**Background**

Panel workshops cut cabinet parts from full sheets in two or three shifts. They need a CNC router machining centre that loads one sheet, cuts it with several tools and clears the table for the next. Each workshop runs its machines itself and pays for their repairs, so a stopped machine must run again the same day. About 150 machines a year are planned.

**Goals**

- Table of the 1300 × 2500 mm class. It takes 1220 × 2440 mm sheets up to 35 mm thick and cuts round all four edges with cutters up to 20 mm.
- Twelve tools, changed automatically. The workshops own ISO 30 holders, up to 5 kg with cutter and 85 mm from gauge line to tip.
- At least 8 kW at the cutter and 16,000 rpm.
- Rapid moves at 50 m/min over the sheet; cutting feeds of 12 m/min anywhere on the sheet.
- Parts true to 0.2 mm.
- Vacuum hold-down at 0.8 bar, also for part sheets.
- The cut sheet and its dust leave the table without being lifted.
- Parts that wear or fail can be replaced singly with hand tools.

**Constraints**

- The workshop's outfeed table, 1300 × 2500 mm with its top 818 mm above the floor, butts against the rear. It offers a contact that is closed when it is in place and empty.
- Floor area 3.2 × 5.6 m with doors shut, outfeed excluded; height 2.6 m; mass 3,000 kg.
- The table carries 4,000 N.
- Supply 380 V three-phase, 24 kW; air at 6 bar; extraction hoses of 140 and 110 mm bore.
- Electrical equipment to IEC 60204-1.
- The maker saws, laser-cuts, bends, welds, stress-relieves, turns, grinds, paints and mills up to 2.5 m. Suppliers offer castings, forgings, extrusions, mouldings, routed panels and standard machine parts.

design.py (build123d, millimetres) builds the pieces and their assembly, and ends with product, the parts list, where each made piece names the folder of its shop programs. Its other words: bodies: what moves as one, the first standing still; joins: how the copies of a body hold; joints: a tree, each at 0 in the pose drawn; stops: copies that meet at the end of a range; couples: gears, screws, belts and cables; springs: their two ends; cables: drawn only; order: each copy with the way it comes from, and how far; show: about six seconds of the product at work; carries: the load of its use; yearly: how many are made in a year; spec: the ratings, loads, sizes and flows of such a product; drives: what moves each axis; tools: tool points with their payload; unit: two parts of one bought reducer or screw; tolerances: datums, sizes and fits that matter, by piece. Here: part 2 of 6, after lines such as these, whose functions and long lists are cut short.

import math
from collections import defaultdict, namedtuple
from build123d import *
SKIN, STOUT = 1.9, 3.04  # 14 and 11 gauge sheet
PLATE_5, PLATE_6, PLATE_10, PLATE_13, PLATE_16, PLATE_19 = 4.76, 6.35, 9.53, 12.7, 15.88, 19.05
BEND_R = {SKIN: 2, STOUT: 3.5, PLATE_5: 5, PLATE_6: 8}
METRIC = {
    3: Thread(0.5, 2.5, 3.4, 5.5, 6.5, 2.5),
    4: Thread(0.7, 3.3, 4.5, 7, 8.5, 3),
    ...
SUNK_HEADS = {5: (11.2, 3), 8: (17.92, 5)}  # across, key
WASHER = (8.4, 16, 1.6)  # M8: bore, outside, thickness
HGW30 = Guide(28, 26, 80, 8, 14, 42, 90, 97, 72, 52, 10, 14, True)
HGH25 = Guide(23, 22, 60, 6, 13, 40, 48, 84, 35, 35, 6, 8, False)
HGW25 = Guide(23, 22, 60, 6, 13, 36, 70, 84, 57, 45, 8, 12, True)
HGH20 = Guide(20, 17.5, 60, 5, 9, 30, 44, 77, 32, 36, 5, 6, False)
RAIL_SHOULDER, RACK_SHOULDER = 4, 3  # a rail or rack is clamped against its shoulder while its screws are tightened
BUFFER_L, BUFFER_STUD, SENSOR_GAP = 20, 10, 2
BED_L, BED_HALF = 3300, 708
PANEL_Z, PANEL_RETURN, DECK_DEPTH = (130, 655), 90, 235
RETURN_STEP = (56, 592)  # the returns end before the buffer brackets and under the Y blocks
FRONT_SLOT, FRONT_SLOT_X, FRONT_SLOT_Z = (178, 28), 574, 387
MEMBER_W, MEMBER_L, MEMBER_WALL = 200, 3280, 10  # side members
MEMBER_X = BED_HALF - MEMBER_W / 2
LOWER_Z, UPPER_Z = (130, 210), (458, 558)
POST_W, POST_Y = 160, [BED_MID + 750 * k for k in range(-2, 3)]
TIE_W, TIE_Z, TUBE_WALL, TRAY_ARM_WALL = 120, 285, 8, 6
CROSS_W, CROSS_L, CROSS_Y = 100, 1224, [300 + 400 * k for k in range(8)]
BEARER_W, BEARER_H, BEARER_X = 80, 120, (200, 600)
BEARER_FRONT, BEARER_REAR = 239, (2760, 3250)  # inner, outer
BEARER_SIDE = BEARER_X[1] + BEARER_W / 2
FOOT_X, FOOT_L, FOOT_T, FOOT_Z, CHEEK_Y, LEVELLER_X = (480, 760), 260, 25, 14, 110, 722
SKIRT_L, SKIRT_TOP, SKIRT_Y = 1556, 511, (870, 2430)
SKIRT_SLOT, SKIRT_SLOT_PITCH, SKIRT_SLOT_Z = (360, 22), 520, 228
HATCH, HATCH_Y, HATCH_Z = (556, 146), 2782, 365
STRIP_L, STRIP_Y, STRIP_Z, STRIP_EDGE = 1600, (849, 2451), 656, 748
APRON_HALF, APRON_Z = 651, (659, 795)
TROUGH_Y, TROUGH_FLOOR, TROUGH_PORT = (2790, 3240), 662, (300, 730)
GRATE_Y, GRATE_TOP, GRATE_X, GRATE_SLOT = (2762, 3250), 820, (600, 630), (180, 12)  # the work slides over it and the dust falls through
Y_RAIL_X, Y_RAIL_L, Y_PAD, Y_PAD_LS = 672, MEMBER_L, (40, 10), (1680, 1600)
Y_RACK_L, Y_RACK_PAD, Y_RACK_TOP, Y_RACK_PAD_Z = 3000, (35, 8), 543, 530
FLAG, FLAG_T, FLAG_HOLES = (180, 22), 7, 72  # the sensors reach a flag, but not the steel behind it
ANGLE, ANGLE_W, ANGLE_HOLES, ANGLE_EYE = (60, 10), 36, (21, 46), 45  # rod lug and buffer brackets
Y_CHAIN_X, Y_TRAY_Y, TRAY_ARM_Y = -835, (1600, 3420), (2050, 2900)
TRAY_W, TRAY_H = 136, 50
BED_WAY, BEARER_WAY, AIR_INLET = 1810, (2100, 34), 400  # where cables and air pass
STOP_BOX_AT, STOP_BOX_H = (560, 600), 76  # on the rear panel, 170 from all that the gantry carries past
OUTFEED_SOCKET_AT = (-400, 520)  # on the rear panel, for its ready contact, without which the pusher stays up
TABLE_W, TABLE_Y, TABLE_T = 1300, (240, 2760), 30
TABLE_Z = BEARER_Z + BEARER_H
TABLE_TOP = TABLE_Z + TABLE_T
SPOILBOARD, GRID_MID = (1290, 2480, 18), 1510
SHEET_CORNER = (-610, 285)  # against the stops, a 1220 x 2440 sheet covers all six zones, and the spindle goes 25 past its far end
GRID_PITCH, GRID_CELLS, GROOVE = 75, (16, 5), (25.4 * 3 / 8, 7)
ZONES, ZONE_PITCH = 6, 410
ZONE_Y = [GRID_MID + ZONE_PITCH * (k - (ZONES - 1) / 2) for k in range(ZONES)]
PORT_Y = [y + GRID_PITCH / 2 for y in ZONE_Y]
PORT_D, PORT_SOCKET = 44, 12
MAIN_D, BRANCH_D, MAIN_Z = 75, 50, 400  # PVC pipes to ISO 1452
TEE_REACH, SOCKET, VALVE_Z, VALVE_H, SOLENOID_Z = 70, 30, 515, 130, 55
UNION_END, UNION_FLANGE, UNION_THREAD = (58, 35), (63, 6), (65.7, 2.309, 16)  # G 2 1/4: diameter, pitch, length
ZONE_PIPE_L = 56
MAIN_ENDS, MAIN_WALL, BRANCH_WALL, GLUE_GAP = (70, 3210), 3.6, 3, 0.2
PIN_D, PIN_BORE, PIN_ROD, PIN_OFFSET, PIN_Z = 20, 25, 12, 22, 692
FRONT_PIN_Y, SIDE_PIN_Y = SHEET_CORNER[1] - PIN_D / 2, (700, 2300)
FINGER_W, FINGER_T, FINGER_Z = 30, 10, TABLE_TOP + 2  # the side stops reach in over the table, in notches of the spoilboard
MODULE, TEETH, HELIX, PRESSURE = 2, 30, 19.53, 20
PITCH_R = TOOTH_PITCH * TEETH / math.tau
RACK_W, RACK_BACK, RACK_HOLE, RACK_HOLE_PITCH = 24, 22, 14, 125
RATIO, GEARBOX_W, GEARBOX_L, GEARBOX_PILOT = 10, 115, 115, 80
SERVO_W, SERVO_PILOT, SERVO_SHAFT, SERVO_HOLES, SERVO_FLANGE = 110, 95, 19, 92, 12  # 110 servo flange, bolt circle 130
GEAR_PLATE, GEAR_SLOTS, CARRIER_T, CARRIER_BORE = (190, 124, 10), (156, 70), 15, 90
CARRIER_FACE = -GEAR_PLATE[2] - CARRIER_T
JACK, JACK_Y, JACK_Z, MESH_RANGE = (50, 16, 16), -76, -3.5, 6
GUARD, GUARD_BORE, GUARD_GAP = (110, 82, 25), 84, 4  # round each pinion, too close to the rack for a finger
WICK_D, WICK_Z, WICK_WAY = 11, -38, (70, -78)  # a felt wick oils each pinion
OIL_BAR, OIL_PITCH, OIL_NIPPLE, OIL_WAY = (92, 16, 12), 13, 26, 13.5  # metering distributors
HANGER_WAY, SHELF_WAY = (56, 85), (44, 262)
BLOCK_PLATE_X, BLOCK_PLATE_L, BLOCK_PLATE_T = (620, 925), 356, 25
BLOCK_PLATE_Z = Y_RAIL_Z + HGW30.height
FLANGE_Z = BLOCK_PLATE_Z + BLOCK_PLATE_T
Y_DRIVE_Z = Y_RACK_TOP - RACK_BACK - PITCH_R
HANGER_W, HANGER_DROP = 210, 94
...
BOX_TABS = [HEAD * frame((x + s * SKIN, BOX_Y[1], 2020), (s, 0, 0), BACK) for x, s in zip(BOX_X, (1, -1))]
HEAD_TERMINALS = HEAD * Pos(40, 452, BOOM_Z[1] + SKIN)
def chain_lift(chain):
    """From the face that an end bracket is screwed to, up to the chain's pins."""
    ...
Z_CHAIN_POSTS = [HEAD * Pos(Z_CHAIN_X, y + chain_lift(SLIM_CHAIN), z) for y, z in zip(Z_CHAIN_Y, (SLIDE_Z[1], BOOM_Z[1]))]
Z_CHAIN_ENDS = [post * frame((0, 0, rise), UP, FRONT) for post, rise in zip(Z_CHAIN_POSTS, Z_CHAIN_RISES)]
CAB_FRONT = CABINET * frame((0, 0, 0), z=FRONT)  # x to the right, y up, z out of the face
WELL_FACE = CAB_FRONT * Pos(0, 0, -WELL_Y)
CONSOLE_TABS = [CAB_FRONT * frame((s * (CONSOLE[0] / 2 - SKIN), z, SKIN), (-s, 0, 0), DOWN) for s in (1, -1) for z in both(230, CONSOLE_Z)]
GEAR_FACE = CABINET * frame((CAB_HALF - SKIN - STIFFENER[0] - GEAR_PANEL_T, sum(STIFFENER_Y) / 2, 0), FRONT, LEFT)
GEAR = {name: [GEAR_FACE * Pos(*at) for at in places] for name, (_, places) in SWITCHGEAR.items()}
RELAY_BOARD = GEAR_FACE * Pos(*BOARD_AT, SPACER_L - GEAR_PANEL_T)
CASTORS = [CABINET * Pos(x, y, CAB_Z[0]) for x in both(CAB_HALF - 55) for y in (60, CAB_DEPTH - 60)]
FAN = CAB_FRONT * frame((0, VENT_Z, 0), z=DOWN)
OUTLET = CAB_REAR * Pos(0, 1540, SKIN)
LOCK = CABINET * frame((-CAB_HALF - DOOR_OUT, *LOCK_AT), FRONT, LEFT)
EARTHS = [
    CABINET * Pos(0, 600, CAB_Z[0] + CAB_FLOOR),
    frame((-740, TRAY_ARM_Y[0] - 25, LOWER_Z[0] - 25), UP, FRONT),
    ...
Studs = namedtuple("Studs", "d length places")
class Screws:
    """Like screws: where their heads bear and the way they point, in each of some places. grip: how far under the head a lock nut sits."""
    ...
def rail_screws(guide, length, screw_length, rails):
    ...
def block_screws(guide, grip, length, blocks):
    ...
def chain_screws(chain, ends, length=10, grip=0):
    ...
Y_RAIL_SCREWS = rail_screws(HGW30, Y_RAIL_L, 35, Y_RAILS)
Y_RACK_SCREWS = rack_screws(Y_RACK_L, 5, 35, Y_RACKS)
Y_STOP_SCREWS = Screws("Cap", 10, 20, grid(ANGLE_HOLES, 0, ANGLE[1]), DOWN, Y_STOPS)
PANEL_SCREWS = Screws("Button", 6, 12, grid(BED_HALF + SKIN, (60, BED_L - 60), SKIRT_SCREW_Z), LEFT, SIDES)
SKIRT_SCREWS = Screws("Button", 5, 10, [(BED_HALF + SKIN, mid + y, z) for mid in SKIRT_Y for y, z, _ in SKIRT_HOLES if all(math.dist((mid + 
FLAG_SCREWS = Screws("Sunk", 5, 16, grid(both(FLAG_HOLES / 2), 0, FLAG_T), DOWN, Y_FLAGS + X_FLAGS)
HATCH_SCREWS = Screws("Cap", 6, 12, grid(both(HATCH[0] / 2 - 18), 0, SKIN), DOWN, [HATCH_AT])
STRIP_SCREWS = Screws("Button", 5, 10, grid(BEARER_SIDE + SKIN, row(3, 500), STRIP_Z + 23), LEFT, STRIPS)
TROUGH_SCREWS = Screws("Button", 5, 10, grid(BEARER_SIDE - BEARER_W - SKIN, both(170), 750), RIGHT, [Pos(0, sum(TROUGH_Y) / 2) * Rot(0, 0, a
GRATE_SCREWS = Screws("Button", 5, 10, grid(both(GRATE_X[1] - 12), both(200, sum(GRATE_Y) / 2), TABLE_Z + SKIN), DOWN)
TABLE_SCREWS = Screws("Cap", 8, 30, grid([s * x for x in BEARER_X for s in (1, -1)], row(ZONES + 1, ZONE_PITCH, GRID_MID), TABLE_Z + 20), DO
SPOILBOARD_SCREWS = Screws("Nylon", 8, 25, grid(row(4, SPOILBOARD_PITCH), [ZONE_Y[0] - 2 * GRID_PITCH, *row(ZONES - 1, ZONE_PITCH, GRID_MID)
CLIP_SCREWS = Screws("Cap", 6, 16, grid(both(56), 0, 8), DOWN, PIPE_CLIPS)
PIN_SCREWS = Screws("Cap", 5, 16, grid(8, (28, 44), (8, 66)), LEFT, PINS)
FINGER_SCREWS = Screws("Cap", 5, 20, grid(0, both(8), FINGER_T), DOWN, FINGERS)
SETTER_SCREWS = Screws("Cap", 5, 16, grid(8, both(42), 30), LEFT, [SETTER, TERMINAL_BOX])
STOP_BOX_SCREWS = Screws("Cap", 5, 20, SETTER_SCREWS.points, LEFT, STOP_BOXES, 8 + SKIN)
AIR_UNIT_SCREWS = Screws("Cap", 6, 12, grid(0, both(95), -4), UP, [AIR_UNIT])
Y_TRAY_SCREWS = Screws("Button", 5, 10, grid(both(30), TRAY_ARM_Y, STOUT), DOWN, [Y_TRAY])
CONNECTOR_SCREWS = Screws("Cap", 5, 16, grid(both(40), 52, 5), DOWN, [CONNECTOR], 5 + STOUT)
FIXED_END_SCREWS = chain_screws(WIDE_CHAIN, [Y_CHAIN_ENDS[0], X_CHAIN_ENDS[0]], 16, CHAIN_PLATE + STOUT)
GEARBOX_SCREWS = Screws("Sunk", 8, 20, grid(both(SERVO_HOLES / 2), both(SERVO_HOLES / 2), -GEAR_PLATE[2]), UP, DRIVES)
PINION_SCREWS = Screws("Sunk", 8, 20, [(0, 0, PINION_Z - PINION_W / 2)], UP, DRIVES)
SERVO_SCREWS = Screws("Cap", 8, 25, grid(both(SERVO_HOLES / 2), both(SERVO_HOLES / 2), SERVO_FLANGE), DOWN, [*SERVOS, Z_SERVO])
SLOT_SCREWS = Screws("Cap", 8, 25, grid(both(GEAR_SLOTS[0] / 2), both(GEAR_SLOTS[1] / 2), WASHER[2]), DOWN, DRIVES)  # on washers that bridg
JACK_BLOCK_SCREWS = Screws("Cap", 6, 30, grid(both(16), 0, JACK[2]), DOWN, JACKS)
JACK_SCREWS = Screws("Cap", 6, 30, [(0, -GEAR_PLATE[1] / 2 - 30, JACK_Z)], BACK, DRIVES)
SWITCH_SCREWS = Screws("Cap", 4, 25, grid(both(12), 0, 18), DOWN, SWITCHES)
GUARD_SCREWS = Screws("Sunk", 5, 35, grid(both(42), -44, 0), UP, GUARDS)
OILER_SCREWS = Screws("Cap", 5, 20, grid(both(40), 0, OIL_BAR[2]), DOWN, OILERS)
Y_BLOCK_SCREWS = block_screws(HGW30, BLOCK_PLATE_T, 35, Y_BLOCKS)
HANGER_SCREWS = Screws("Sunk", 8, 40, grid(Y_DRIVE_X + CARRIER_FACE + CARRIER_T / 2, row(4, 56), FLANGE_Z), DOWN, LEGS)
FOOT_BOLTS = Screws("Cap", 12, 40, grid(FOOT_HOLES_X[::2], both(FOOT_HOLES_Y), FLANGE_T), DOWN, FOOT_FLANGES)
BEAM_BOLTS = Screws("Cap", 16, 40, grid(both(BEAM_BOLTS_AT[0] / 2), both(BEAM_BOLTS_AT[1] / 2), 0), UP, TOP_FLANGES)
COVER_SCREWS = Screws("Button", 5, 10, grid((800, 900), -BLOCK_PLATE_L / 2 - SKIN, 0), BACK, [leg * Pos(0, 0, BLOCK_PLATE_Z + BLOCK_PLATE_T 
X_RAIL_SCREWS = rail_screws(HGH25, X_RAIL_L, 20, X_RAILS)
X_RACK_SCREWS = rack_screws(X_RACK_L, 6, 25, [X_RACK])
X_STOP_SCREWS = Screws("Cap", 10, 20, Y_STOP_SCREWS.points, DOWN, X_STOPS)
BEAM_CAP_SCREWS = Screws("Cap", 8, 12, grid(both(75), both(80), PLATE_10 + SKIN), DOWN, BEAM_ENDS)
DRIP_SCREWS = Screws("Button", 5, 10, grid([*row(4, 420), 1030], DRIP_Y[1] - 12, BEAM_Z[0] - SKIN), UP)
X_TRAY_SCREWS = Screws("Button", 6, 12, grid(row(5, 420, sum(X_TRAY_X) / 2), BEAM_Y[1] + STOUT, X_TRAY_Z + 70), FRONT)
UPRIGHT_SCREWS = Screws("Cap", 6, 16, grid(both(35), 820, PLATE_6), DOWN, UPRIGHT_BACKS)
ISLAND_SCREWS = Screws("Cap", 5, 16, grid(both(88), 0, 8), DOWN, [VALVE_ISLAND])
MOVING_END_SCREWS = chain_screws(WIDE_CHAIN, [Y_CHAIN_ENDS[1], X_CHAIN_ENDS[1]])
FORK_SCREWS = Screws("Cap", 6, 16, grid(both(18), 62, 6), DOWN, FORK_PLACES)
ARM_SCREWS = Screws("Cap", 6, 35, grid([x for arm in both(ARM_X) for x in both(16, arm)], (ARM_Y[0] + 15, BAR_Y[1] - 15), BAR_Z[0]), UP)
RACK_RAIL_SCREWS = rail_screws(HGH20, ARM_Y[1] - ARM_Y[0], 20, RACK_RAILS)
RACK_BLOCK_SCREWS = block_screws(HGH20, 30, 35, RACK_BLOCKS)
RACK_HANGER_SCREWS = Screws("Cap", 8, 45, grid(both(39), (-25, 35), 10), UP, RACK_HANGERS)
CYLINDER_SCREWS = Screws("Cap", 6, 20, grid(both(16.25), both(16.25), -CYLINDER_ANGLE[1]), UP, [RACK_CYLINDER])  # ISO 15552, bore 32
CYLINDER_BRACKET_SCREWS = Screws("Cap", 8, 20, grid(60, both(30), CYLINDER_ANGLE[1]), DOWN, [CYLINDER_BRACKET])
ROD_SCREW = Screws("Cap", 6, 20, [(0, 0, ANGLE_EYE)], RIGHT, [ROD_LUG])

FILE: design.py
ROD_LUG_SCREWS = Screws("Cap", 6, 20, Y_STOP_SCREWS.points, DOWN, [ROD_LUG])
RACK_STOP_SCREWS = Screws("Cap", 10, 25, Y_STOP_SCREWS.points, DOWN, RACK_STOPS)
SETTING_SCREWS = Screws("Cap", 8, 30, grid(both(ARM_X), RACK_STOP_FACE + 8, RACK_RAIL_Z + ANGLE_EYE), BACK)  # their heads meet the hangers
LIFT_BRACKET_SCREWS = Screws("Cap", 8, 16, grid(both(62), 0, LIFT_PLATE_Z[1] - 14), FRONT, PUSHER_LIFTS)
LIFT_SCREWS = Screws("Cap", 6, 16, grid(both(20), -PLATE_6, (52, 82)), BACK, PUSHER_LIFTS)
PUSHER_SCREWS = Screws("Cap", 6, 12, grid(both(17), 21, -STOUT), UP, PUSHER_LIFTS)
BLADE_SCREWS = Screws("Cap", 5, 16, grid(row(4, 400), 19, BLADE[2] + STOUT) + grid(both(PUSHER_HALF - 14), -7, BLADE[2] + STOUT), DOWN, [BLADE_AT], BLADE[2] + STOUT)
# head
X_BLOCK_SCREWS = block_screws(HGH25, 18, 25, X_BLOCKS)
SHELF_SCREWS = Screws("Cap", 6, 30, grid(row(6, 44), CARRIAGE_FRONT + 7, sum(SHELF_Z) / 2), BACK, [HEAD])
RIB_END_SCREWS = Screws("Cap", 6, 30, grid(0, 7 - HEAD_T, (13, 34)), BACK, RIBS)
RIB_FOOT_SCREWS = Screws("Cap", 6, 20, grid(0, (60, 190), -8), UP, RIBS)
RISER_SCREWS = Screws("Cap", 8, 55, grid(115, 10, (-190, -115, 0, 115, 190)), BACK, RISERS)
Z_RAIL_SCREWS = rail_screws(HGW25, Z_RAIL_L - Z_RAIL_RUNOUT, 25, Z_RAIL_SEATS)
Z_BLOCK_SCREWS = block_screws(HGW25, 16, 25, Z_BLOCKS)
TOP_SCREWS = Screws("Cap", 8, 45, grid(both(108), Z_RAIL_Y + RISER_T / 2, TOP_Z - 10) + grid(both(85), CARRIAGE_FRONT + HEAD_T / 2, TOP_Z - 10), DOWN, [HEAD])
TAIL_SCREWS = Screws("Cap", 8, 70, grid(both(37), CARRIAGE_FRONT - 55, sum(TAIL_BLOCK_Z) / 2), BACK, [HEAD])
CAP_SCREWS = Screws("Cap", 5, 20, grid(both(22), both(22), CAP[1]), DOWN, [THRUST_TOP])
MOUNT_SCREWS = Screws("Cap", 8, 70, grid(both(65), both(24), 55), DOWN, [SCREW_TOP])
NUT_SCREWS = Screws("Cap", 6, 25, [tuple(spot(Rot(0, 0, a), NUT_CIRCLE / 2, 0, NUT_FLANGE[1])) for a in (-45, 0, 45, 135, 180, 225)], DOWN, [BALL_NUT])
HOUSING_SCREWS = Screws("Cap", 8, 30, grid(both(28), SLIDE_FRONT + 9, both(13, sum(NUT_HOUSING_Z) / 2)), BACK, [HEAD])
SADDLE_SCREWS = Screws("Cap", 10, 35, grid(both(86), SADDLE_FRONT + 11, row(3, 62, 1318)), BACK, [HEAD])
SPINDLE_SCREWS = Screws("Cap", 8, 30, grid(both(50), SLIDE_FRONT - SPINDLE_Y - 9, row(3, 50, 210)), FRONT, [SPINDLE])
SHROUD_SCREWS = Screws("Button", 5, 10, grid(both(106), SADDLE_FRONT - SKIN, both(12, sum(SHROUD_FOOT_Z) / 2)), BACK, [HEAD])
LUG_SCREWS = Screws("Cap", 5, 20, grid(both(8), SADDLE_FRONT + HEAD_T / 2 - HOOD_LIFT_Y, LUG[1]), DOWN, HOOD_LUGS)
HOOD_ROD_SCREWS = Screws("Cap", 6, 20, [(0, 0, LUG[1])], DOWN, HOOD_LUGS)
HOOD_SCREWS = Screws("Cap", 5, 12, grid(0, both(11), -STOUT), UP, HOOD_LIFTS)
MAST_SCREWS = Screws("Cap", 8, 20, grid(both(45), MAST_BACK, (CARRIAGE_Z[1] - 40, TOP_Z - 20)), FRONT, [HEAD])
HEAD_COVER_SCREWS = Screws("Button", 5, 10, grid(HEAD_HALF + SKIN, both(42), 0), LEFT, [SCREW_AXIS * Pos(0, 0, TOP_Z - 8) * Rot(0, 0, a) for a in (0, 180)])
DECK_SCREWS = Screws("Cap", 6, 20, grid((-45, 110), TOP_FRONT - SKIN - DECK_T, (TOP_Z - 28, TOP_Z - 10)), BACK, [HEAD])
POST_SCREWS = Screws("Cap", 5, 16, grid(both(11), SLIDE_FRONT + HEAD_T / 2 - Z_CHAIN_Y[0] - chain_lift(SLIM_CHAIN), PLATE_6), DOWN, Z_CHAIN_POSTS[:1])
BOOM_POST_SCREWS = Screws("Cap", 5, 16, POST_SCREWS.points, DOWN, Z_CHAIN_POSTS[1:], PLATE_6 + STOUT)
Z_CHAIN_SCREWS = chain_screws(SLIM_CHAIN, Z_CHAIN_ENDS)
TAB, TAB_HOLE = (36, 20), 26
TAB_SCREWS = Screws("Button", 5, 10, [(TAB_HOLE, 0, SKIN)], DOWN, BOX_TABS + CONSOLE_TABS)
HEAD_TERMINAL_SCREWS = Screws("Cap", 5, 16, grid(both(70), 0, 3), DOWN, [HEAD_TERMINALS], 3 + SKIN + STOUT)
# cabinet
CASTOR_SCREWS = Screws("Cap", 6, 10, grid(both(32), both(32), -4), UP, CASTORS)
GEAR_PANEL_SCREWS = Screws("Cap", 5, 10, grid(both((STIFFENER_Y[1] - STIFFENER_Y[0]) / 2), row(3, 600, GEAR_PANEL_Z), 0), DOWN, [GEAR_FACE])
GEAR_SCREWS = {name: Screws("Cap", 4, 8, grid(both(w / 2 - 15) if w > 150 else 0, both(h / 2 + 9), 3), DOWN, GEAR[name]) for name, ((w, h, _), _) in SWITCHGEAR.items()}
BOARD_SCREWS = Screws("Cap", 3, 6, grid(row(3, BOARD_HOLES[0] / 2), both(BOARD_HOLES[1] / 2), BOARD[2]), DOWN, [RELAY_BOARD])
FAN_SCREWS = Screws("Button", 5, 10, grid(both(VENT / 2 + 12), both(VENT / 2 + 12), -SKIN), UP, [FAN])
OUTLET_SCREWS = Screws("Button", 5, 10, grid(both(112), both(112), -SKIN), UP, [OUTLET])
KEY_TRAY_SCREWS = Screws("Button", 5, 12, grid(row(3, 240), KEY_TRAY_Z + 30, SKIN + STOUT), DOWN, [CAB_FRONT], SKIN + STOUT)
EARTH_SCREWS = Screws("Cap", EARTH_D, 8, [(0, 0, EARTH_LUG[2])], DOWN, EARTHS[:-1])
CAM_Z = (-DOOR_OUT - SKIN - 3, -DOOR_OUT - SKIN)
LOCK_SCREW = Screws("Button", 5, 10, [(0, 0, CAM_Z[0])], UP, [LOCK])
SCREEN_STUDS = [WELL_FACE * frame(p, z=DOWN) for p in grid(both(SCREEN[0] / 2 + 24), both(100, SCREEN_Z), 0)]


# ================================================================ features, used inside BuildPart
CUT = Mode.SUBTRACT
ON_BASE = (Align.CENTER, Align.CENTER, Align.MIN)


def block(x, y, z, mode=Mode.ADD):
    """A box between three pairs of limits."""
    with Locations((min(x), min(y), min(z))):
        Box(*(abs(b - a) for a, b in (x, y, z)), align=Align.MIN, mode=mode)


def boss(d, z, at=(0, 0), mode=Mode.ADD):
    """A cylinder along z between two heights."""
    with Locations((*at, min(z))):
        Cylinder(d / 2, abs(z[1] - z[0]), align=ON_BASE, mode=mode)


def rod(d, start, way, length, mode=Mode.ADD):
    with Locations(Plane(start, z_dir=way).location):
        Cylinder(d / 2, length, align=ON_BASE, mode=mode)


def slab(size, z, r=0, at=(0, 0), mode=Mode.ADD):
    """A rectangle with round corners, between two heights."""
    with BuildSketch(Plane((*at, min(z))), mode=Mode.PRIVATE) as outline:
        RectangleRounded(*size, r) if r else Rectangle(*size)
    extrude(outline.sketch, abs(z[1] - z[0]), mode=mode)


def hexagon(across, z, mode=Mode.ADD):
    with BuildSketch(Plane.XY.offset(min(z)), mode=Mode.PRIVATE) as outline:
        RegularPolygon(across / 2, 6, major_radius=False)
    extrude(outline.sketch, abs(z[1] - z[0]), mode=mode)


def turned(*profile, mode=Mode.ADD):
    """A profile of (radius, z), revolved about z."""
    with BuildSketch(Plane.XZ, mode=Mode.PRIVATE) as half:
        Polygon(*profile, align=None)
    return revolve(half.sketch.faces(), Axis.Z, mode=mode)


def box_tube(width, height, wall, length):
    """Hollow section along z, about its middle."""
    slab((width, height), both(length / 2), 1.5 * wall)
    slab((width - 2 * wall, height - 2 * wall), both(length / 2), wall / 2, mode=CUT)


def pipe(d, wall, length):
    boss(d, (0, length))
    boss(d - 2 * wall, (0, length), mode=CUT)


def fold(points, t, along, limits, r=None):
    """Bent sheet that runs along an axis. The points trace one face across it; the metal lies to their left."""
    r = r or BEND_R[t]
    face = [Vector(p) for p in points]
    lefts = [Vector(UP).cross(b - a).normalized() for a, b in zip(face, face[1:])]
    pairs = list(zip([lefts[0], *lefts], [*lefts, lefts[-1]]))
    back = [p + (a + b) * (t / (1 + a.dot(b))) for p, (a, b) in zip(face, pairs)]
    plane = {"x": Plane.YZ.offset(limits[0]), "y": Plane.XZ.offset(-limits[1]), "z": Plane.XY.offset(limits[0])}[along]
    with BuildSketch(plane, mode=Mode.PRIVATE) as section:
        Polygon(*face, *back[::-1], align=None)
        for p, q, (a, b) in list(zip(face, back, pairs))[1:-1]:
            inner, outer = (q, p) if a.cross(b).Z > 0 else (p, q)
            fillet(section.vertices().sort_by_distance(inner)[0], r)
            fillet(section.vertices().sort_by_distance(outer)[0], r + t)
    extrude(section.sketch, limits[1] - limits[0], dir=plane.z_dir)


def between_bends(limits, t=SKIN):
    """The width left for a flange between two others."""
    return (limits[0] + t + BEND_R[t], limits[1] - t - BEND_R[t])


def sink(profile, places):
    """Takes a revolved profile out at each place that reaches the piece."""
    tool = turned(*profile, mode=Mode.PRIVATE)
    room = Compound(solids()).bounding_box(optimal=False)
    reach = max(abs(z) for _, z in profile)
    near = [p for p in places if all(lo - reach < v < hi + reach for lo, v, hi in zip(room.min, p.position, room.max))]
    if near:
        with Locations(*near):
            add(tool, mode=CUT)


def seen_from(home, screws):
    return [home.inverse() * place for place in screws.places]


def drill(*patterns, home=HERE, counterbore=0):
    """Clearance holes, countersunk or counterbored as the screws need. home: where the piece lies."""
    for screws in patterns:
        size = METRIC[screws.d]
        r = size.clear / 2
        if screws.kind == "Sunk":
            rim = SUNK_HEADS[screws.d][0] / 2
            head = [(r, r - rim), (rim, 0), (0, 0)]
        elif counterbore:
            head = [(r, 0), (size.counterbore / 2, 0), (size.counterbore / 2, counterbore), (0, counterbore)]
        else:
            head = [(r, 0), (0, 0)]
        sink([(0, -screws.length), (r, -screws.length), *head], seen_from(home, screws))


def tap(*patterns, home=HERE, through=False):
    """Tapped holes: through the wall, or blind with thread past the screw's tip and the drill's point under it."""
    for screws in patterns:
        size, r = METRIC[screws.d], screws.d / 2
        end = -screws.length - (12 if through else 2 * size.pitch)
        floor, core = end - 2 * size.pitch, size.core / 2
        foot = [(0, end)] if through else [(0, floor - core * math.tan(math.radians(20))), (core, floor), (core, end)]
        sink([*foot, (r, end), (r, 0), (0, 0)], seen_from(home, screws))


def seat(d, top, depth, at=(0, 0)):
    """A bore down from the height top, with a lead-in."""
    sink([(0, -depth), (d / 2, -depth), (d / 2, -0.5), (d / 2 + 0.5, 0), (0, 0)], [Pos(*at, top)])


# ================================================================ made pieces: bed
def make_lower_member():
    with BuildPart() as piece:
        box_tube(MEMBER_W, LOWER_Z[1] - LOWER_Z[0], MEMBER_WALL, MEMBER_L)
        tap(PANEL_SCREWS, SKIRT_SCREWS, home=LOWER_MEMBERS[0], through=True)
    return piece.part


def make_upper_member():
    with BuildPart() as piece:
        box_tube(MEMBER_W, UPPER_Z[1] - UPPER_Z[0], MEMBER_WALL, MEMBER_L)
        tap(PANEL_SCREWS, SKIRT_SCREWS, FLAG_SCREWS, AIR_UNIT_SCREWS, Y_RAIL_SCREWS, Y_RACK_SCREWS, Y_STOP_SCREWS, home=UPPER_MEMBERS[0], through=True)
    return piece.part


def make_post():
    with BuildPart() as piece:
        box_tube(POST_W, POST_W, MEMBER_WALL, UPPER_Z[0] - LOWER_Z[1])
        rod(6.6, (0, 0, 0), BACK, POST_W, CUT)  # weld vent
    return piece.part


def make_tie():
    with BuildPart() as piece:
        box_tube(TIE_W, TIE_W, TUBE_WALL, 2 * MEMBER_X - POST_W)
        tap(CLIP_SCREWS, home=TIES[0], through=True)
    return piece.part


def make_cross_member():
    with BuildPart() as piece:
        box_tube(CROSS_W, CROSS_W, TUBE_WALL, CROSS_L)
    return piece.part


def bearer(rear, homes, fittings=()):
    with BuildPart() as piece:
        box_tube(BEARER_W, BEARER_H, TUBE_WALL, rear - BEARER_FRONT)
        for home in homes:
            tap(TABLE_SCREWS, PIN_SCREWS, STRIP_SCREWS, TROUGH_SCREWS, GRATE_SCREWS, SETTER_SCREWS, home=home, through=True)
        for place in fittings:  # their leads run inside the tube
            way_out = Pos(0, BEARER_WAY[0] - place.position.Y) * place * Pos(10 - BEARER_W, 0)
            for hole in (homes[0].inverse() * at for at in (place, way_out)):
                rod(13.5, spot(hole, 0, 0, BEARER_WAY[1]), heading(hole, LEFT), 10, CUT)
    return piece.part


def make_inner_bearer():
    return bearer(BEARER_REAR[0], INNER_BEARERS)


def make_right_bearer():
    return bearer(BEARER_REAR[1], OUTER_BEARERS[:1], [TERMINAL_BOX])


def make_left_bearer():
    return bearer(BEARER_REAR[1], OUTER_BEARERS[1:], [SETTER, *PINS[2:]])


def make_foot_plate():
    with BuildPart() as piece:
        slab((FOOT_X[1] - FOOT_X[0], FOOT_L), (0, FOOT_T), 0, (sum(FOOT_X) / 2, 0))
        boss(24, (0, FOOT_T), (LEVELLER_X, 0), CUT)  # M24 for the levelling foot
    return piece.part


def make_foot_cheek():
    height, top = LOWER_Z[0] - FOOT_Z - FOOT_T, both(MEMBER_W / 2 - 15, MEMBER_X)
    with BuildPart() as piece:
        with BuildSketch(Plane.XZ):
            Polygon((FOOT_X[0] + 5, 0), (FOOT_X[1] - 5, 0), (top[1], height), (top[0], height), align=None)
        extrude(amount=PLATE_13 / 2, both=True)
    return piece.part


def make_tray_arm():
    with BuildPart() as piece:
        box_tube(50, 50, TRAY_ARM_WALL, 360)
        tap(Y_TRAY_SCREWS, EARTH_SCREWS, home=TRAY_ARMS[0], through=True)
    return piece.part


def pad(length, section, edge, shoulder):
    """A milled flat: its seat lies at z = 0, and its shoulder stands outside y = edge."""
    slab((length, section[0]), (-section[1], 0))
    block(both(length / 2), (edge, math.copysign(section[0] / 2, edge)), (0, shoulder))


def y_rail_pad(length, home):  # in two lengths a side
    with BuildPart() as piece:
        pad(length, Y_PAD, -HGW30.rail_w / 2, RAIL_SHOULDER)
        drill(Y_RAIL_SCREWS, home=home)
    return piece.part


def make_y_rail_pad():
    return y_rail_pad(Y_PAD_LS[0], Y_RAIL_PADS[0])


def make_short_rail_pad():
    return y_rail_pad(Y_PAD_LS[1], SHORT_RAIL_PADS[0])


def make_y_rack_pad():  # in two lengths a side
    with BuildPart() as piece:
        pad(Y_RACK_L / 2, Y_RACK_PAD, Y_RACK_TOP - Y_RACK_PAD_Z, RACK_SHOULDER)
        drill(Y_RACK_SCREWS, home=Y_RACK_PADS[0])
    return piece.part


def make_table_apron():
    with BuildPart() as piece:
        fold([(APRON_HALF, BEARER_FRONT + 40), (APRON_HALF, BEARER_FRONT), (-APRON_HALF, BEARER_FRONT), (-APRON_HALF, BEARER_FRONT + 40)], STOUT, "z", APRON_Z)
    return piece.part


def end_panel(deck):
    """The face, its two returns and the deck on top."""
    half = BED_HALF + SKIN
    fold([(-half, PANEL_RETURN), (-half, 0), (half, 0), (half, PANEL_RETURN)], SKIN, "z", (PANEL_Z[0], RETURN_STEP[1]))
    block(both(half), (RETURN_STEP[0], PANEL_RETURN), (SKIRT_TOP, RETURN_STEP[1]), CUT)
    fold([(deck, PANEL_Z[1]), (0, PANEL_Z[1]), (0, PANEL_Z[0])], SKIN, "x", between_bends(both(half)))
    drill(PANEL_SCREWS)


def make_front_panel():
    with BuildPart() as piece:
        end_panel(DECK_DEPTH)
        with BuildSketch(Plane.XZ):
            with Locations(*[(x, FRONT_SLOT_Z) for x in both(FRONT_SLOT_X)]):
                SlotOverall(*FRONT_SLOT, rotation=90)
        extrude(amount=-SKIN, mode=CUT)
    return piece.part


def make_rear_panel():
    with BuildPart() as piece:
        end_panel(40)
        rod(MAIN_D + 35, (0, 0, MAIN_Z), BACK, SKIN, CUT)  # the pump's hose
        for x in both(STOP_BOX_AT[0]):
            rod(13.5, (x, 0, STOP_BOX_AT[1]), BACK, SKIN, CUT)
        drill(STOP_BOX_SCREWS, home=SIDES[1])
        rod(BUTTON_HOLE, (-AIR_INLET, 0, MAIN_Z), BACK, SKIN, CUT)  # air supply
        rod(BUTTON_HOLE, (-OUTFEED_SOCKET_AT[0], 0, OUTFEED_SOCKET_AT[1]), BACK, SKIN, CUT)
    return piece.part


def make_front_inlay():
    with BuildPart() as piece:
        slab((FRONT_SLOT[1] + 30, FRONT_SLOT[0] + 30), (0, 3), 5)
    return piece.part

def make_skirt_inlay():
    with BuildPart() as piece:
        slab((SKIRT_SLOT[0] + 30, SKIRT_SLOT[1] + 12), (0, 3), 5)
    return piece.part


def skirt():
    with BuildSketch(mode=Mode.PRIVATE) as blank:
        with Locations((0, PANEL_Z[0])):
            RectangleRounded(SKIRT_L, SKIRT_TOP - PANEL_Z[0], 2, align=(Align.CENTER, Align.MIN))
        with Locations(*[(x, SKIRT_SLOT_Z) for x in row(3, SKIRT_SLOT_PITCH)]):
            SlotOverall(*SKIRT_SLOT, mode=CUT)
        with Locations(*SKIRT_HOLES):
            Circle(METRIC[5].clear / 2, mode=CUT)
    extrude(blank.sketch, SKIN)


def make_skirt():
    with BuildPart() as piece:
        skirt()
    return piece.part


def make_hatch_skirt():
    middle = HATCH_Y - SKIRT_Y[1]
    with BuildPart() as piece:
        skirt()
        slab((HATCH[0] - 70, HATCH[1] - 20), (0, SKIN), 10, (middle, HATCH_Z), CUT)
        for x, _, _ in HATCH_SCREWS.points:
            boss(8.75, (0, SKIN), (middle + x, HATCH_Z), CUT)  # M6 clinch nuts
    return piece.part


def make_hatch():
    with BuildPart() as piece:
        slab(HATCH, (0, SKIN), 6)
        drill(HATCH_SCREWS, home=HATCH_AT)
    return piece.part


def make_rail_cover():
    top, bend = STRIP_Z + SKIN, SKIN + BEND_R[SKIN]
    with BuildPart() as piece:
        fold([(STRIP_EDGE, top - 15), (STRIP_EDGE, top), (BEARER_SIDE + bend + 1, top)], SKIN, "y", both(STRIP_L / 2))
        fold([(BEARER_SIDE, STRIP_Z + 33), (BEARER_SIDE, STRIP_Z), (STRIP_EDGE - 20, STRIP_Z)], SKIN, "y", both(560))
        drill(STRIP_SCREWS, home=STRIPS[0])
    return piece.part


def make_dust_trough():
    half, (front, rear), (floor, rim) = BEARER_SIDE - BEARER_W, TROUGH_Y, (TROUGH_FLOOR, GRATE_TOP - SKIN)
    with BuildPart() as piece:
        fold([(front, rim), (front, floor), (rear, floor), (rear, rim)], SKIN, "x", between_bends(both(half)))
        fold([(-half, rim), (-half, floor), (half, floor), (half, rim)], SKIN, "y", between_bends(TROUGH_Y))
        rod(SIDE_BORE - 4, (TROUGH_PORT[0], rear, TROUGH_PORT[1]), FRONT, SKIN, CUT)  # to the workshop's extractor
        drill(TROUGH_SCREWS)
    return piece.part


def make_trough_grate():
    (leg, foot), top = GRATE_X, GRATE_TOP - SKIN
    with BuildPart() as piece:
        fold([(-foot, TABLE_Z), (-leg, TABLE_Z), (-leg, top), (leg, top), (leg, TABLE_Z), (foot, TABLE_Z)], SKIN, "y", GRATE_Y)
        with BuildSketch(Plane((0, sum(TROUGH_Y) / 2, top))):
            with GridLocations(60, GRATE_SLOT[0] + 30, 18, 2):
                SlotOverall(*GRATE_SLOT, rotation=90)
        extrude(amount=SKIN, mode=CUT)
        drill(GRATE_SCREWS)
    return piece.part


def make_y_chain_tray():
    half = TRAY_W / 2
    with BuildPart() as piece:
        fold([(-half, TRAY_H), (-half, 0), (half, 0), (half, TRAY_H)], STOUT, "y", Y_TRAY_Y)
        drill(Y_TRAY_SCREWS, CONNECTOR_SCREWS, FIXED_END_SCREWS, home=Y_TRAY)
    return piece.part


def angle_iron(size, width):
    """A length of equal angle, its legs along x and z."""
    leg, wall = size
    block((0, leg), both(width / 2), (0, wall))
    block((0, wall), both(width / 2), (0, leg))


def make_buffer_bracket():
    with BuildPart() as piece:
        angle_iron(ANGLE, ANGLE_W)
        drill(Y_STOP_SCREWS, home=Y_STOPS[0])
        rod(8, (0, 0, ANGLE_EYE), RIGHT, ANGLE[1], CUT)  # M8 for a buffer or a stop screw
    return piece.part


def make_switch_flag():
    with BuildPart() as piece:
        slab(FLAG, (0, FLAG_T))
        drill(FLAG_SCREWS, home=Y_FLAGS[0])
    return piece.part


# ================================================================ made pieces: table and vacuum
def make_grid_table():
    width, depth = GROOVE
    with BuildPart() as piece:
        slab((TABLE_W, TABLE_Y[1] - TABLE_Y[0]), (0, TABLE_T), 10, (0, sum(TABLE_Y) / 2))
        with Locations(*[(x, y, TABLE_T) for x, y, _ in TABLE_SCREWS.points]):
            CounterBoreHole(METRIC[8].clear / 2, WASHER[1] / 2 + 0.5, TABLE_TOP - TABLE_SCREWS.points[0][2] + WASHER[2], TABLE_T)
        tap(SPOILBOARD_SCREWS, home=Pos(0, 0, TABLE_Z))
        for pin in PINS[:2]:
            boss(PIN_D + 2, (0, TABLE_T), tuple(spot(pin, PIN_OFFSET, 0, 0))[:2], CUT)
        sink([(0, 0), ((BRANCH_D + GLUE_GAP) / 2, 0), ((BRANCH_D + GLUE_GAP) / 2, PORT_SOCKET), (PORT_D / 2, PORT_SOCKET), (PORT_D / 2, TABLE_T), (0, TABLE_T)], [Pos(0, y) for y in PORT_Y])
        with BuildSketch(Plane.XY.offset(TABLE_T - depth)):
            RectangleRounded(*(GRID_PITCH * n + width for n in GRID_CELLS), width / 2)
            with GridLocations(GRID_PITCH, GRID_PITCH, *GRID_CELLS):
                Rectangle(GRID_PITCH - width, GRID_PITCH - width, mode=CUT)
        zone = extrude(amount=depth + 1, mode=Mode.PRIVATE)
        with Locations(*[(0, y) for y in ZONE_Y]):
            add(zone, mode=CUT, clean=False)
    return piece.part


# The spoilboard's notches for the stops: the width, and the two ends of each middle line
PIN_NOTCHES = (PIN_D + 4, [[(spot(pin, PIN_OFFSET, 0, 0).X, FRONT_PIN_Y - GRID_MID - out, 0) for out in (0, PIN_D / 2)] for pin in PINS[:2]])
FINGER_NOTCHES = (FINGER_W + 4, [[(x, y - GRID_MID, 0) for x in (SHEET_CORNER[0] - FINGER_W / 2, -TABLE_W / 2)] for y in SIDE_PIN_Y])


def make_spoilboard():  # its edges are painted shut once it is screwed down
    with BuildPart() as piece:
        with BuildSketch():
            RectangleRounded(*SPOILBOARD[:2], 5)
            for width, notches in (PIN_NOTCHES, FINGER_NOTCHES):
                for inner, outer in notches:
                    SlotCenterPoint(outer, inner, width, mode=CUT)
        extrude(amount=SPOILBOARD[2])
        drill(SPOILBOARD_SCREWS, home=Pos(0, GRID_MID, TABLE_TOP), counterbore=SPOILBOARD[2])
    return piece.part


def make_stop_finger():
    reach = SHEET_CORNER[0] - FINGERS[0].position.X
    with BuildPart() as piece:
        with BuildSketch(Plane(((FINGER_W / 2 - reach) / 2, 0, 0))):
            SlotOverall(reach + FINGER_W / 2, FINGER_W)
        extrude(amount=FINGER_T)
        drill(FINGER_SCREWS, home=FINGERS[0])
    return piece.part


def make_main_pipe():
    with BuildPart() as piece:
        pipe(MAIN_D, MAIN_WALL, ZONE_PITCH - 2 * (TEE_REACH - SOCKET))
    return piece.part


def make_front_pipe():
    with BuildPart() as piece:
        pipe(MAIN_D, MAIN_WALL, PORT_Y[0] - TEE_REACH + SOCKET - MAIN_ENDS[0])
    return piece.part


def make_tail_pipe():
    with BuildPart() as piece:
        pipe(MAIN_D, MAIN_WALL, MAIN_ENDS[1] - PORT_Y[-1] - TEE_REACH + SOCKET)
    return piece.part


def make_valve_nipple():
    with BuildPart() as piece:
        pipe(BRANCH_D, BRANCH_WALL, VALVE_Z - UNION_END[1] - MAIN_Z - TEE_REACH + 2 * SOCKET)
    return piece.part


def make_zone_pipe():
    with BuildPart() as piece:
        pipe(BRANCH_D, BRANCH_WALL, ZONE_PIPE_L)
    return piece.part


# ================================================================ made pieces: rack drives
def make_gearbox_plate():
    length, width, t = GEAR_PLATE
    with BuildPart() as piece:
        with BuildSketch():
            RectangleRounded(length, width, 8)
            with GridLocations(*GEAR_SLOTS, 2, 2):
                SlotCenterToCenter(MESH_RANGE, METRIC[8].clear, rotation=90, mode=CUT)
        extrude(amount=-t)
        seat(GEARBOX_PILOT, 0, t)
        drill(GEARBOX_SCREWS, home=DRIVES[0])
    return piece.part


def make_jack_block():
    with BuildPart() as piece:
        slab(JACK[:2], (0, JACK[2]))
        drill(JACK_BLOCK_SCREWS, home=JACKS[0])
        tap(JACK_SCREWS, home=JACKS[0], through=True)
    return piece.part


WASHER_D, WASHER_T = 34, 7


def make_pinion_washer():
    rim, hole, r = SUNK_HEADS[8][0] / 2, METRIC[8].clear / 2, WASHER_D / 2
    with BuildPart() as piece:
        turned((rim, 0), (r - 0.5, 0), (r, 0.5), (r, WASHER_T), (hole, WASHER_T), (hole, rim - hole))
    return piece.part


def make_pinion_guard():
    with BuildPart() as piece:
        slab(GUARD[:2], (0, GUARD[2]), 4, (0, PITCH_R - MODULE - GUARD_GAP - GUARD[1] / 2))
        boss(GUARD_BORE, (0, GUARD[2]), mode=CUT)
        rod(WICK_D, (0, 0, WICK_Z - CARRIER_FACE + GUARD[2]), FRONT, GUARD[1], CUT)
        drill(GUARD_SCREWS, home=GUARDS[0])
    return piece.part


def drive_seat(home):
    """The holes that a hanger or shelf has for one rack drive, its guard, its two switches and its oil."""
    tap(SLOT_SCREWS, JACK_BLOCK_SCREWS, SWITCH_SCREWS, GUARD_SCREWS, OILER_SCREWS, home=home, through=True)
    for d, at in ((CARRIER_BORE, (0, 0)), (6.6, WICK_WAY)):
        sink([(0, CARRIER_FACE), (d / 2, CARRIER_FACE), (d / 2, 0), (0, 0)], [home.inverse() * drive * Pos(*at) for drive in DRIVES])


def dowel_holes(home):
    r = DOWEL_HOLE / 2
    sink([(0, -30), (r, -30), (r, 30), (0, 30)], [home.inverse() * dowel for dowel in FOOT_DOWELS + BEAM_DOWELS])


# ================================================================ made pieces: gantry
def make_block_plate():
    home = LEGS[0] * Pos(0, 0, BLOCK_PLATE_Z)
    with BuildPart() as piece:
        block(BLOCK_PLATE_X, both(BLOCK_PLATE_L / 2), (0, BLOCK_PLATE_T))
        drill(Y_BLOCK_SCREWS, HANGER_SCREWS, home=home)
        tap(FOOT_BOLTS, home=home, through=True)
        tap(COVER_SCREWS, home=home)
        dowel_holes(home)
    return piece.part


def make_drive_hanger():
    with BuildPart() as piece:
        block(both(HANGER_W / 2), (-HANGER_DROP, BLOCK_PLATE_Z - Y_DRIVE_Z), (CARRIER_FACE, CARRIER_FACE + CARRIER_T))
        drive_seat(DRIVES[0])
        boss(OIL_WAY, (CARRIER_FACE, 0), HANGER_WAY, CUT)
        tap(HANGER_SCREWS, home=DRIVES[0])
    return piece.part


def make_drive_cover():
    half, (low, top) = BLOCK_PLATE_L / 2 + SKIN, COVER_Z
    inner, flange = STRIP_EDGE + 7, UPRIGHT_X + FOOT_FLANGE[0] / 2 + 2
    with BuildPart() as piece:
        fold([(half, low), (half, top), (-half, top), (-half, low)], SKIN, "x", (COVER_X[0], between_bends(COVER_X)[1]))
        fold([(COVER_X[1], top - 40), (COVER_X[1], top), (flange, top)], SKIN, "y", between_bends(both(half)))
        block((COVER_X[0], flange), both(FOOT_FLANGE[1] / 2 + 1), (top - SKIN, top), CUT)  # round the upright's foot
        block((COVER_X[0], inner), both(half), (FLANGE_Z, top), CUT)  # under the rail cover
        with BuildSketch(Plane.XZ):
            with Locations((COVER_X[0], Y_RACK_PAD_Z)):
                RectangleRounded(124, 44, 4)  # passes rack and buffer
            with Locations(COVER_WINDOW):
                RectangleRounded(58, 46, 3)  # cable window
        extrude(amount=half, both=True, mode=CUT)
        drill(COVER_SCREWS, home=LEGS[0])
    return piece.part


def make_foot_flange():
    with BuildPart() as piece:
        slab(FOOT_FLANGE, (0, FLANGE_T), 6)
        drill(FOOT_BOLTS, home=FOOT_FLANGES[0])
        dowel_holes(FOOT_FLANGES[0])
    return piece.part


def make_upright():
    with BuildPart() as piece:
        box_tube(UPRIGHT_W, UPRIGHT_W, TUBE_WALL, UPRIGHT_Z[1] - UPRIGHT_Z[0])
        tap(UPRIGHT_SCREWS, home=UPRIGHTS[0], through=True)
    return piece.part


def make_gusset():
    with BuildPart() as piece:
        with BuildSketch(Plane.YZ):
            Polygon((0, 0), (0, GUSSET[1]), (-8, GUSSET[1]), (-GUSSET[0], 15), (-GUSSET[0], 0), align=None)
        extrude(amount=PLATE_13 / 2, both=True)
    return piece.part


def make_top_flange():
    with BuildPart() as piece:
        slab(TOP_FLANGE, (0, FLANGE_T), 6)
        drill(BEAM_BOLTS, home=TOP_FLANGES[0])
        dowel_holes(TOP_FLANGES[0])
    return piece.part


def make_beam_seat():
    home = TOP_FLANGES[0] * Pos(0, 0, FLANGE_T)
    with BuildPart() as piece:
        slab(BEAM_SEAT, (0, BEAM_SEAT_T), 6)
        tap(BEAM_BOLTS, home=home, through=True)
        dowel_holes(home)
    return piece.part


def make_beam():
    with BuildPart() as piece:
        box_tube(BEAM_W, BEAM_H, BEAM_WALL, BEAM_L)
        tap(BEAM_BOLTS, X_STOP_SCREWS, FLAG_SCREWS, DRIP_SCREWS, X_TRAY_SCREWS, ISLAND_SCREWS, home=BEAM, through=True)
        tap(RACK_HANGER_SCREWS, CYLINDER_BRACKET_SCREWS, LIFT_BRACKET_SCREWS, EARTH_SCREWS, home=BEAM, through=True)
    return piece.part


def make_end_plate():
    with BuildPart() as piece:
        slab((BEAM_W, BEAM_H), (0, PLATE_10), 1.5 * BEAM_WALL)
        slab((100, 180), (0, PLATE_10), 30, mode=CUT)  # hand hole
        tap(BEAM_CAP_SCREWS, home=BEAM_ENDS[0], through=True)
    return piece.part


def make_beam_cap():
    with BuildPart() as piece:
        slab((BEAM_W, BEAM_H), (0, SKIN), 1.5 * BEAM_WALL)
        drill(BEAM_CAP_SCREWS, home=BEAM_ENDS[0] * Pos(0, 0, PLATE_10))
    return piece.part


def make_x_rail_pad():
    with BuildPart() as piece:
        pad(BEAM_L - 16, X_PAD, -HGH25.rail_w / 2, RAIL_SHOULDER)
        tap(X_RAIL_SCREWS, home=X_RAIL_PADS[0], through=True)
    return piece.part


def make_x_rack_pad():
    with BuildPart() as piece:
        pad(X_RACK_L, X_RACK_PAD, RACK_BACK - X_RACK_PAD_Y, RACK_SHOULDER)
        tap(X_RACK_SCREWS, home=X_RACK_SEAT, through=True)
    return piece.part


def make_drip_tray():
    with BuildPart() as piece:
        fold([(DRIP_Y[0], DRIP_LIP), (DRIP_Y[0], -SKIN), (DRIP_Y[1], -SKIN)], SKIN, "x", (BEAM_X[0] + 8, BEAM_X[1]))
        for x in both(UPRIGHT_X):
            slab((BEAM_SEAT[0] + 24, BEAM_SEAT[1] + 24), (-SKIN, 0), 6, (x, BEAM_MID_Y), CUT)
        drill(DRIP_SCREWS, home=Pos(0, 0, BEAM_Z[0]))
    return piece.part


def make_x_chain_tray():
    home = Pos(0, BEAM_Y[1], X_TRAY_Z)
    with BuildPart() as piece:
        fold([(0, 85), (0, 0), (TRAY_W, 0), (TRAY_W, TRAY_H)], STOUT, "x", X_TRAY_X)
        drill(X_TRAY_SCREWS, FIXED_END_SCREWS, home=home)
    return piece.part


def make_y_chain_bracket():
    with BuildPart() as piece:
        fold([(Y_BRACKET_Z - PLATE_6, 150), (Y_BRACKET_Z - PLATE_6, 0), (835, 0)], PLATE_6, "x", both(56))
        drill(UPRIGHT_SCREWS, home=UPRIGHT_BACKS[1])
        tap(MOVING_END_SCREWS, home=UPRIGHT_BACKS[1], through=True)
    return piece.part


# ================================================================ made pieces: tool rack and pusher
def make_tool_bar():
    home = Pos(0, sum(BAR_Y) / 2, BAR_Z[0])
    with BuildPart() as piece:
        slab((2 * BAR_HALF, BAR_Y[1] - BAR_Y[0]), (0, BAR_Z[1] - BAR_Z[0]), 4)
        tap(FORK_SCREWS, ROD_LUG_SCREWS, home=home, through=True)
        drill(ARM_SCREWS, home=home)
    return piece.part


def make_rack_arm():
    with BuildPart() as piece:
        slab((ARM_Y[1] - ARM_Y[0] + ARM_TAIL, ARM_W), (-ARM_T, 0), 0, (ARM_TAIL / 2, 0))
        tap(ARM_SCREWS, RACK_RAIL_SCREWS, RACK_STOP_SCREWS, home=RACK_RAILS[0], through=True)
    return piece.part


def make_rack_hanger():
    with BuildPart() as piece:
        slab(RACK_HANGER, (0, BEAM_Z[0] - RACK_RAIL_Z - HGH20.height), 4)
        drill(RACK_BLOCK_SCREWS, RACK_HANGER_SCREWS, home=RACK_HANGERS[0], counterbore=20)
    return piece.part


def make_cylinder_bracket():
    with BuildPart() as piece:
        angle_iron(CYLINDER_ANGLE, 90)
        rod(CYLINDER_BOSS[0] + 0.5, (0, 0, BEAM_Z[0] - RACK_ROD_Z), RIGHT, CYLINDER_ANGLE[1], CUT)
        drill(CYLINDER_SCREWS, CYLINDER_BRACKET_SCREWS, home=CYLINDER_BRACKET)
    return piece.part


def make_rod_lug():
    with BuildPart() as piece:
        angle_iron(ANGLE, ANGLE_W)
        drill(ROD_LUG_SCREWS, ROD_SCREW, home=ROD_LUG)
    return piece.part


def make_lift_bracket():
    with BuildPart() as piece:
        block(both(80), (-PLATE_6, 0), LIFT_PLATE_Z)
        fillet(piece.edges().filter_by(Axis.Y), 6)
        drill(LIFT_BRACKET_SCREWS, LIFT_SCREWS, home=PUSHER_LIFTS[0])
    return piece.part


def make_pusher():
    (front, rear), (low, top) = PUSHER_Y, PUSHER_Z
    with BuildPart() as piece:
        fold([(rear, PUSHER_LIP), (rear, top), (front, top), (front, low)], STOUT, "x", both(PUSHER_HALF))
        boss(SIDE_BORE - 4, (top - STOUT, top), PUSHER_PORT, CUT)
        with BuildSketch(Plane.XZ.offset(-front)):
            with Locations(*[(x, BLADE_Z + y - BLADE_SLOT / 2) for x, y, _ in BLADE_SCREWS.points]):
                SlotCenterToCenter(BLADE_SLOT, METRIC[5].clear, rotation=90)
        extrude(amount=-STOUT, mode=CUT)
        drill(PUSHER_SCREWS)
    return piece.part


def make_pusher_blade():  # its rear face pushes the work
    with BuildPart() as piece:
        slab(BLADE[:2], (0, BLADE[2]), 3)
        drill(BLADE_SCREWS, home=BLADE_AT)
    return piece.part


def make_pusher_end():
    with BuildPart() as piece:
        slab((PUSHER_Y[1] - PUSHER_Y[0], PUSHER_Z[1] - PUSHER_Z[0]), (0, STOUT), 6)
    return piece.part


# ================================================================ made pieces: head
def make_carriage_plate():
    with BuildPart() as piece:
        block(both(HEAD_HALF), (CARRIAGE_FRONT, CARRIAGE_BACK), CARRIAGE_Z)
        drill(X_BLOCK_SCREWS, SHELF_SCREWS, RIB_END_SCREWS, home=HEAD, counterbore=10)
        tap(RISER_SCREWS, TAIL_SCREWS, MAST_SCREWS, home=HEAD, through=True)
        tap(SWITCH_SCREWS, TOP_SCREWS, home=HEAD)
        rod(11, spot(HEAD.inverse() * SWITCHES[-1], SENSOR_WAY, 0, 0), BACK, HEAD_T, CUT)
    return piece.part


def make_motor_shelf():
    with BuildPart() as piece:
        block(SHELF_X, (CARRIAGE_BACK, SHELF_BACK), SHELF_Z)
        chamfer(piece.edges().filter_by(Axis.Z).sort_by_distance((SHELF_X[0], CARRIAGE_BACK, SHELF_Z[0]))[0], -SHELF_X[0] - HEAD_HALF)
        drive_seat(HEAD)
        boss(OIL_WAY, SHELF_Z, SHELF_WAY, CUT)
        drill(RIB_FOOT_SCREWS, home=HEAD, counterbore=10)
        tap(SHELF_SCREWS, home=HEAD)
    return piece.part


def make_shelf_rib():
    with BuildPart() as piece:
        block(both(RIB[0] / 2), (0, RIB[1]), (0, RIB[2]))
        chamfer(piece.edges().filter_by(Axis.X).sort_by_distance((0, *RIB[1:]))[0], 20)
        tap(RIB_END_SCREWS, RIB_FOOT_SCREWS, home=RIBS[0])
    return piece.part


def make_rail_riser():
    with BuildPart() as piece:
        block(RISER_X, (0, RISER_T), both(CARRIAGE_Z[1] - CARRIAGE_MID))
        block((GUIDE_X + HGW25.rail_w / 2, RISER_X[1]), (-RAIL_SHOULDER, 0), both(CARRIAGE_Z[1] - CARRIAGE_MID))
        drill(RISER_SCREWS, home=RISERS[0], counterbore=16)
        tap(Z_RAIL_SCREWS, home=RISERS[0])
        for home in RISERS:
            tap(TOP_SCREWS, home=home)
    return piece.part

def make_top_plate():
    with BuildPart() as piece:
        block(both(HEAD_HALF), (TOP_FRONT - SCREW_Y, CARRIAGE_BACK - SCREW_Y), (CARRIAGE_Z[1] - TOP_Z, 0))
        fillet(piece.edges().filter_by(Axis.Z).group_by(Axis.Y)[0], 3)
        seat(MOUNT_BORE, 0, CAP_SEAT)  # H7, bored with the bearing seat
        seat(BEARING[1], -CAP_SEAT, THRUST_SEAT)  # H7, for the angular contact pair
        boss(BEARING[1] - 2 * BEARING_LIP, (CARRIAGE_Z[1] - TOP_Z, 0), mode=CUT)
        drill(TOP_SCREWS, home=SCREW_TOP, counterbore=12)
        tap(CAP_SCREWS, MOUNT_SCREWS, MAST_SCREWS, HEAD_COVER_SCREWS, DECK_SCREWS, Studs(8, BUFFER_STUD, [Z_BUFFER]), home=SCREW_TOP)
    return piece.part


def make_bearing_cap():
    r, bore = CAP[0] / 2, BEARING[1] / 2 - BEARING_LIP
    with BuildPart() as piece:
        turned((bore, 0), (r - 0.5, 0), (r, 0.5), (r, CAP[1]), (bore, CAP[1]))
        drill(CAP_SCREWS, home=THRUST_TOP)
    return piece.part


def make_motor_mount():
    with BuildPart() as piece:
        slab(MOUNT[:2], (0, MOUNT[2]), 6)
        turned((0, 0), (MOUNT_BORE / 2 + 0.5, 0), (MOUNT_BORE / 2, 0.5), (MOUNT_BORE / 2, MOUNT[2]), (0, MOUNT[2]), mode=CUT)  # H7, bored with the motor's seat
        seat(SERVO_PILOT, MOUNT[2], PILOT_SEAT)
        for z in (20, 64):
            rod(18, (0, 0, z), FRONT, MOUNT[1], CUT)  # a key reaches the coupling's screws
        drill(MOUNT_SCREWS, home=SCREW_TOP, counterbore=40)
        tap(SERVO_SCREWS, home=SCREW_TOP)
    return piece.part


def make_tail_block():
    with BuildPart() as piece:
        block(both(TAIL_BLOCK_HALF), (-34, CARRIAGE_FRONT - SCREW_Y), TAIL_BLOCK_Z)
        seat(BEARING[1], TAIL_BLOCK_Z[1], TAIL_SEAT)  # H7; the bearing floats
        boss(BEARING[1] - 2 * BEARING_LIP, TAIL_BLOCK_Z, mode=CUT)
        drill(TAIL_SCREWS, home=SCREW_AXIS, counterbore=30)
    return piece.part


def make_nut_housing():
    height = NUT_HOUSING_Z[1] - NUT_HOUSING_Z[0]
    with BuildPart() as piece:
        block(both(NUT_HOUSING_HALF), (SLIDE_BACK - SCREW_Y, 30), (-height, 0))
        seat(NUT_D, 0, height)
        tap(NUT_SCREWS, HOUSING_SCREWS, home=BALL_NUT)
    return piece.part


def make_slide_plate():
    with BuildPart() as piece:
        block(both(HEAD_HALF), (SLIDE_FRONT, SLIDE_BACK), SLIDE_Z)
        drill(Z_BLOCK_SCREWS, HOUSING_SCREWS, home=HEAD, counterbore=10)
        tap(SADDLE_SCREWS, home=HEAD, through=True)
        tap(POST_SCREWS, OILER_SCREWS, home=HEAD)
    return piece.part
